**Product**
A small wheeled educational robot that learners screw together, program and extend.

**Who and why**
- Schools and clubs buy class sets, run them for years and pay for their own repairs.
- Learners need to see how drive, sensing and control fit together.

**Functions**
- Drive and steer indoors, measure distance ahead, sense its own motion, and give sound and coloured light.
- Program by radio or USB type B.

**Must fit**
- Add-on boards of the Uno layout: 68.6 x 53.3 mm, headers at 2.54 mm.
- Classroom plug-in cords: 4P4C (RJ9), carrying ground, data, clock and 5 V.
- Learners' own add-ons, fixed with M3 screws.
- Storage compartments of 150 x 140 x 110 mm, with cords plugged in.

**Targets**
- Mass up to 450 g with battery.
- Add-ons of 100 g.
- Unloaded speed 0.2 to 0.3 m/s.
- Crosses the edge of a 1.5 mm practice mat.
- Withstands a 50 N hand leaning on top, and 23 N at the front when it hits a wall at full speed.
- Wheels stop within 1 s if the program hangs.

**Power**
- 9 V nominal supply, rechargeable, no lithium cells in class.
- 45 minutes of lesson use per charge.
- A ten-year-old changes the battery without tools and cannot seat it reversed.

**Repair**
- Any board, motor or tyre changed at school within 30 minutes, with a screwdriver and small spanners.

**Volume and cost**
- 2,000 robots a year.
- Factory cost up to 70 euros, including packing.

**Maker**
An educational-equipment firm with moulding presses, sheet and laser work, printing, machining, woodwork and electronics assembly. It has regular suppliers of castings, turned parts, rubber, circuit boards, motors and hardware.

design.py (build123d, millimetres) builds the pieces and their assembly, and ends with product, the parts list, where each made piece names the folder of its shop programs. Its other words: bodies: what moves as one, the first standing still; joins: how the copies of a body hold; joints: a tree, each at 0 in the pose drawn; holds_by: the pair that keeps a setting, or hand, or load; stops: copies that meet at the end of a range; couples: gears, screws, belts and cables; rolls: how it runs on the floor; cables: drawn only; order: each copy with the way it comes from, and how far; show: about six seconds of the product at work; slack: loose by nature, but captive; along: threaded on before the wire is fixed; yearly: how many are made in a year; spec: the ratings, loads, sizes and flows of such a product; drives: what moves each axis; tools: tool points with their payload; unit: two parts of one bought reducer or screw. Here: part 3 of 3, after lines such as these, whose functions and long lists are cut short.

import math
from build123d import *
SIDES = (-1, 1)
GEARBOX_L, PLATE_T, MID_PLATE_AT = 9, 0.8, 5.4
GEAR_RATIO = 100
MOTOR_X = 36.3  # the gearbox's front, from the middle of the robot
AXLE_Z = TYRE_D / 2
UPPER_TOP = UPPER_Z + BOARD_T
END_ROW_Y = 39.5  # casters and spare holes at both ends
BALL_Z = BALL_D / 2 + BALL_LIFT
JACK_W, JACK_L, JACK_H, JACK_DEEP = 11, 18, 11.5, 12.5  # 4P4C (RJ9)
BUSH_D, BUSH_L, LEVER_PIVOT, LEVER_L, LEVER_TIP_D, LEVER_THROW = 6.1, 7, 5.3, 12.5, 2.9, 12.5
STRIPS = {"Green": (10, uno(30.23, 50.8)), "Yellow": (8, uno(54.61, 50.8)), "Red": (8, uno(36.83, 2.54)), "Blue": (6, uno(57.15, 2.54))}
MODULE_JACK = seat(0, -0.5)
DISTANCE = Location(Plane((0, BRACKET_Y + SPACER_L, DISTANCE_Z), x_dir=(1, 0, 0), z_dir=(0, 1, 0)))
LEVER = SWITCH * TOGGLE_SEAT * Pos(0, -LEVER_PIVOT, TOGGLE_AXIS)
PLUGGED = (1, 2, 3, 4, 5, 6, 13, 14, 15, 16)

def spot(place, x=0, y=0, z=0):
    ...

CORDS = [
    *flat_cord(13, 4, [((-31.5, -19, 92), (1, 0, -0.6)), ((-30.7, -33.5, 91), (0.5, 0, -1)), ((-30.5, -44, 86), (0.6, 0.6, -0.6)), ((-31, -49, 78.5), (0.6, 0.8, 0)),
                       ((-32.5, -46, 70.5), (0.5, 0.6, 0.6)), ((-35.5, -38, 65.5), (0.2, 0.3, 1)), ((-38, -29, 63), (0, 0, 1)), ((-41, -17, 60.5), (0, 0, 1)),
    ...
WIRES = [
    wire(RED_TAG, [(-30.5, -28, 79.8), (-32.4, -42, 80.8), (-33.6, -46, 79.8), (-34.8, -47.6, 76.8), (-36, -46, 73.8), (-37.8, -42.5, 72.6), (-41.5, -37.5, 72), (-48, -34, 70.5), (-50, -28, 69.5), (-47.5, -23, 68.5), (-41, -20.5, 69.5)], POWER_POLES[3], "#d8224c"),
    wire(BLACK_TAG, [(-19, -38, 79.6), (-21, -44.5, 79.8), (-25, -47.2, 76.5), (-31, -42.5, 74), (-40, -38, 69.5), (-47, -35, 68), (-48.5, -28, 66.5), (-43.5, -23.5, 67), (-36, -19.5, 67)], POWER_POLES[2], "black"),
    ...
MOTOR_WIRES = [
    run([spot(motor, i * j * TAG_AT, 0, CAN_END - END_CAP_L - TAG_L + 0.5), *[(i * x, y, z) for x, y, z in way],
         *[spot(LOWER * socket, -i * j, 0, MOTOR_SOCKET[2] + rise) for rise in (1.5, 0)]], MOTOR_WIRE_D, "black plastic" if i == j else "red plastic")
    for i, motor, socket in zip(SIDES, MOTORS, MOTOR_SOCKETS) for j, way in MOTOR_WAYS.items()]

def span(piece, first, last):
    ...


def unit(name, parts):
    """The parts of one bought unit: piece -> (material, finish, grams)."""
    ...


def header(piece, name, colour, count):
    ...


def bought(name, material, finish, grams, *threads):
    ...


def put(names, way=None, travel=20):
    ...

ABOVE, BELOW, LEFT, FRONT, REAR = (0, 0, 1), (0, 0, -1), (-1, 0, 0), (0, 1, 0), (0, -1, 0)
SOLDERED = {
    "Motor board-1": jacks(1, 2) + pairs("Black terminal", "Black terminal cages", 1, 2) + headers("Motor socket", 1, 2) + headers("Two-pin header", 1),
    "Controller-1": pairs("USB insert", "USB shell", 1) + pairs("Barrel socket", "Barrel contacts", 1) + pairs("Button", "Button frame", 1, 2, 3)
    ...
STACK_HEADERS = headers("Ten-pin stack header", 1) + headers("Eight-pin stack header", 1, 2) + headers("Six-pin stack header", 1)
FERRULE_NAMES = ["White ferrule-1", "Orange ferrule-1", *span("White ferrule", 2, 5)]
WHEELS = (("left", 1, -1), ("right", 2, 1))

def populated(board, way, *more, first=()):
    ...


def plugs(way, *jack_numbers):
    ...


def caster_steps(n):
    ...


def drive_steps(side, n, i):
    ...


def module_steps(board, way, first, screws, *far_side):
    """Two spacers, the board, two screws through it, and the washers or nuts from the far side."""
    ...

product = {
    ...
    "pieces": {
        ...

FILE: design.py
        "White ferrule": bought("wire end ferrule 0.5 mm2, white collar", "copper", "white plastic", 0.08),
        "Orange ferrule": bought("wire end ferrule 0.5 mm2, orange collar", "copper", "#f58410 plastic", 0.08),
        **unit("pluggable terminal header, 4 poles, 3.81 mm, right angle, 8 A", {"Power header": ("PA66", "#3f8f58 plastic", 0.8), "Power header pins": ("brass", "tin", 0.05)}),
        **unit("pluggable screw terminal plug, 4 poles, 3.81 mm, 8 A", {"Power plug": ("PA66", "#3f8f58 plastic", 2.7), "Power plug screws": ("steel", "zinc steel", 0.3)}),
        **unit("JST PH socket, 2 poles, 2 A", {"Motor socket": ("PA66", "white plastic", 0.1), "Motor socket pins": ("brass", "tin", 0.012)}),
        "Motor plug": bought("JST PH plug, 2 poles, 2 A", "PA66", "white plastic", 0.1),
        **unit("USB type B socket, right angle", {"USB shell": ("brass", "nickel plated", 2), "USB insert": ("PBT", "white plastic", 1.4)}),
        **unit("right-angle power inlet DC-005 with a 2 mm centre pin, 24 V 2.5 A", {"Barrel socket": ("PBT", "black plastic", 0.9), "Barrel contacts": ("brass", "tin", 0.35)}),
        **unit("push button 6 x 3.5, through-hole, 12 V 50 mA", {"Button": ("PA66", "black plastic", 0.12), "Button frame": ("steel", "tin", 0.06)}),
        **{piece: entry for (colour, (count, _)), shade in zip(STRIPS.items(), ("#2f8a3a", "#e8c414", "#c81e1e", "#1e48c8"))
           for piece, entry in unit(f"pin socket 1x{count}, 2.54 mm pitch, 8.5 high, {colour.lower()}, 3 A",
                                    {f"{colour} strip": ("PBT", f"{shade} plastic", 0.07 * count), f"{colour} strip tails": ("phosphor bronze", "tin", 0.02 * count)}).items()},
        **header("Two-pin header", "pin header 1x2, 2.54 mm pitch", "black", 2),
        **header("Three-pin header", "pin header 1x3, 2.54 mm pitch", "black", 3),
        "Jumper": bought("jumper link, 2.54 mm pitch, open top", "PBT", "black plastic", 0.1),
        **header("Bus header", "pin header 1x4, 2.54 mm pitch, black", "black", 4),
        **header("Yellow header", "pin header 1x4, 2.54 mm pitch, yellow", "#e8d020", 4),
        **header("White header", "pin header 1x4, 2.54 mm pitch, white", "white", 4),
        **header("Port header", "pin header 2x4, 2.54 mm pitch", "black", 8),
        **header("Ten-pin stack header", "long pin header 1x10, 2.54 mm pitch, 3 A", "black", 10),
        **header("Eight-pin stack header", "long pin header 1x8, 2.54 mm pitch, 3 A", "black", 8),
        **header("Six-pin stack header", "long pin header 1x6, 2.54 mm pitch, 3 A", "black", 6),
        **unit("magnetic sounder 13 x 13, surface mount, 5 V, 47 ohm", {"Sounder": ("PPS", "#b0a698 plastic", 2.2), "Sounder tabs": ("brass", "tin", 0.05)}),
        **unit("toggle switch, on-on, SPDT, right angle for boards, 5 A 28 V DC", {
            "Toggle case": ("thermoset plastic", "#b01830 plastic", 1.3), "Toggle bush": ("brass", "nickel plated", 2.2), "Toggle lever": ("brass", "chrome", 0.8)}),
    },
    "bodies": {
        "frame": [],
        **{f"{side} wheel": [f"Output shaft-{n}", f"Hub-{n}", f"Tyre-{n}"] for side, n, _ in WHEELS},
        **{f"{side} rotor": [f"Motor rotor-{n}"] for side, n, _ in WHEELS},
        "rear ball": ["Caster ball-1"], "front ball": ["Caster ball-2"], "lever": ["Toggle lever-1"],
    },
    "joins": [
        *[[metal, board, "solder"] for board, parts in SOLDERED.items() for _, metal in parts],
        *[[metal, "Jack board-1", "solder"] for _, metal in STACK_HEADERS],
        ["Toggle bush-1", "Switch board-1", "solder"],
        # Header pins, jumper and motor plugs are gripped by sprung contacts and pull out by hand
        *[[metal, f"{colour} strip-1", "press"] for (_, metal), colour in zip(STACK_HEADERS, STRIPS)],
        ["Jumper-1", "Three-pin header pins-1", "press"], ["Power plug-1", "Power header-1", "snap"],
        *[[f"Motor plug-{n}", f"Motor socket-{n}", "press"] for _, n, _ in WHEELS],
        *[[f"Modular plug-{k}", f"Jack-{n}", "snap"] for k, n in enumerate(PLUGGED, 1)],
        *[[f"Motor clamp-{n}", f"Gearbox frame-{n}", "press"] for _, n, _ in WHEELS],  # on its crush ribs
        *[[f"Hub-{n}", f"Output shaft-{n}", "press"] for _, n, _ in WHEELS],
        *[[f"Tyre-{n}", f"Hub-{n}", "press"] for _, n, _ in WHEELS],  # stretched over the hub's collar
        ["Battery terminals-1", "Plus contact-1", "snap"], ["Battery terminals-1", "Minus contact-1", "snap"],
    ],
    "joints": [
        *[{"name": f"{side} wheel", "type": "hinge", "on": "frame", "moves": f"{side} wheel", "at": [i * MOTOR_X, 0, AXLE_Z], "axis": [-1, 0, 0]} for side, _, i in WHEELS],
        *[{"name": f"{side} rotor", "type": "hinge", "on": "frame", "moves": f"{side} rotor", "at": [i * (MOTOR_X - GEARBOX_L), 0, AXLE_Z], "axis": [-1, 0, 0]} for side, _, i in WHEELS],
        *[{"name": f"{end} ball", "type": "ball", "on": "frame", "moves": f"{end} ball", "at": [0, j * END_ROW_Y, BALL_Z], "axis": [-1, 0, 0], "slack": True} for end, j in zip(("rear", "front"), SIDES)],
        {"name": "power", "type": "hinge", "on": "frame", "moves": "lever", "at": list(LEVER.position), "axis": [0, 0, 1], "range": [0, 2 * LEVER_THROW], "holds_by": ["Toggle lever-1", "Toggle bush-1"]},
    ],
    "stops": [{"joint": "power", "at": at, "between": ["Toggle lever-1", "Toggle bush-1"]} for at in (0, 2 * LEVER_THROW)],
    "couples": [{"follows": f"{side} rotor", "drive": f"{side} wheel", "ratio": GEAR_RATIO, "between": [f"Motor rotor-{n}", f"Output shaft-{n}"], "unit": True} for side, n, _ in WHEELS],
    # Peak is the stall torque at 6 V; speed is without load, 0.27 m/s on the floor.
    "drives": [{"joint": f"{side} wheel", "by": [f"Motor can-{n}", f"Motor rotor-{n}"], "rated": 0.025, "peak": 0.085, "speed": 720} for side, n, _ in WHEELS],
    "tools": [{"on": "Top deck-1", "at": [0, 15, UPPER_TOP], "payload_kg": 0.1}],
    "rolls": {"along": [0, 1, 0], "wheels": [[f"{side} wheel", f"Tyre-{n}"] for side, n, _ in WHEELS]},
    # Battery rail, 8 to 12 V, fused at 1.5 A: snaps > red and black leads > switch board (fuse, toggle) > yellow and black wires
    #   > motor board (fuse, MOSFET against reversal, current monitor) > red and black wires > blue terminal > VIN pin of the controller.
    #   The toggle is the stop: it always cuts the motors, and the logic too unless USB or the barrel socket feeds it.
    #   The NiMH block gives 8.4 V (7 V empty) behind 1.4 ohm. With both motors stalled, 0.95 A, the rail stands at 6.8 V (5.5 V empty).
    # Motor rail, 6 V, 1 A: step-down converter on the motor board > TB6612 bridges (1.2 A each) > PH plugs > motors, 0.36 A each at stall.
    #   A watchdog on the motor board puts the bridges to sleep 0.5 s after the last clock pulse on its cord: at a reset, an upload or a pulled plug.
    # Logic rails: 5 V, 1 A from the controller's converter to the jacks (4.2 V at stall on an empty block);
    #   3.3 V, 0.5 A from its low-dropout regulator to the ESP32, which holds down to 3.5 V;
    #   4.7 V, 20 mA to the motor board's chips, through a diode each from its own linear regulator and from the cord (4.4 V on USB with the toggle off).
    # Flat cords (ground, data, clock, 5 V): jack board > sound, distance and motion modules and the motor board's front jack;
    #   the motor board's rear jack passes the bus on to the light module. There are no brakes, encoders or fans.
    "cables": CORDS + WIRES + MOTOR_WIRES,
    # Plugs and ferrules come crimped on their cables, the holder with its leads, and the motors' leads are soldered to their tags beforehand.
    "order": [
        populated("Controller-1", ABOVE),
        # The stack headers are soldered, clipped and inspected before the jacks cover their joints; the terminals are wired while the board lies on the bench.
        populated("Jack board-1", ABOVE, put("Jumper-1", ABOVE), put(FERRULE_NAMES[4:], REAR), put(span("Terminal screw", 5, 8), ABOVE),
                  first=[put(list(parts), BELOW) for parts in STACK_HEADERS]),
        populated("Sound board-1", ABOVE),
        populated("Light board-1", ABOVE),
        populated("Distance board-1", FRONT),
        populated("Motion board-1", BELOW, plugs(FRONT, 16)),
        populated("Switch board-1", BELOW, put(["Toggle case-1", "Toggle bush-1", "Toggle lever-1"], BELOW)),
        # The top deck is finished on the bench, open from both sides, and then stands on the lower deck by its posts.
        {"group": "top deck", "steps": [
            put("Top deck-1"),
            put(["Battery holder-1", "Plus contact-1", "Minus contact-1", *span("Rivet", 1, 2)], ABOVE), put(span("Holder screw", 1, 2), ABOVE), put(span("Module nut", 7, 8), BELOW),
            put(span("Sensor bracket", 1, 2), BELOW), put(span("Module screw", 7, 8), ABOVE), put(span("Module nut", 9, 10), BELOW, 8),
            *module_steps("distance board", FRONT, 5, span("Distance screw", 1, 2), span("Module nut", 5, 6)),
            *module_steps("switch board", BELOW, 7, span("Module screw", 5, 6), span("Module washer", 1, 2), span("Switch nut", 1, 2)),
            *module_steps("motion board", BELOW, 9, span("Motion screw", 1, 2), span("Module washer", 3, 4), span("Motion nut", 1, 2)),
            put(span("Post", 5, 8), BELOW), put(span("Post washer", 5, 8), ABOVE), put(span("Post screw", 1, 4), ABOVE),
            *module_steps("sound board", ABOVE, 1, span("Module screw", 1, 2), span("Module nut", 1, 2)),
            *module_steps("light board", ABOVE, 3, span("Module screw", 3, 4), span("Module nut", 3, 4)),
            put(span("Post", 1, 4), BELOW),
        ]},
        *populated("Motor board-1", ABOVE)["steps"],
        *drive_steps(*WHEELS[0]), *drive_steps(*WHEELS[1]),
        *caster_steps(1), *caster_steps(2),
        put(FERRULE_NAMES[:2], REAR), put(FERRULE_NAMES[2:4], FRONT), put(span("Terminal screw", 1, 4), ABOVE),
        put(span("Pillar", 1, 4), ABOVE), put(span("Pillar screw", 1, 4), BELOW), put("@controller", ABOVE), put(span("Pillar screw", 5, 8), ABOVE),
        put("@jack board", ABOVE),
        plugs(LEFT, 3, 4, 5, 6), plugs(REAR, 1), plugs(FRONT, 2),
        put(span("Post washer", 1, 4), ABOVE), put("@top deck", ABOVE, 60), put(span("Post nut", 1, 4), BELOW),
        plugs(REAR, 13, 14), plugs(ABOVE, 15), put(["Power plug-1", "Power plug screws-1"], REAR),
        {"put": ["Battery-1", "Battery terminals-1"], "path": [[4, 0, 0], [0, 0, 25]]},
    ],
    "show": [
        {"move": {"power": 2 * LEVER_THROW}, "seconds": 0.4},
        {"move": {"power": 0}, "seconds": 0.4},
        {"light": True, "seconds": 0.6},
        {"move": {"roll": 200}, "seconds": 2.4},
        {"move": {"roll": 0}, "seconds": 2.4},
    ],
    "spec": {
        "size": [130, 110, 110],
        "grams": 360,
        "volts": 9,
        "loads": [
            {"on": "Jack-15", "newtons": 23, "way": list(REAR), "at": list(spot(DISTANCE * MODULE_JACK, 0, JACK_L / 2, JACK_H))},  # into a wall at full speed
            {"on": "Top deck-1", "newtons": 50, "way": list(BELOW), "at": [0, 15, UPPER_TOP]},  # a hand leans on it
        ],
    },
}
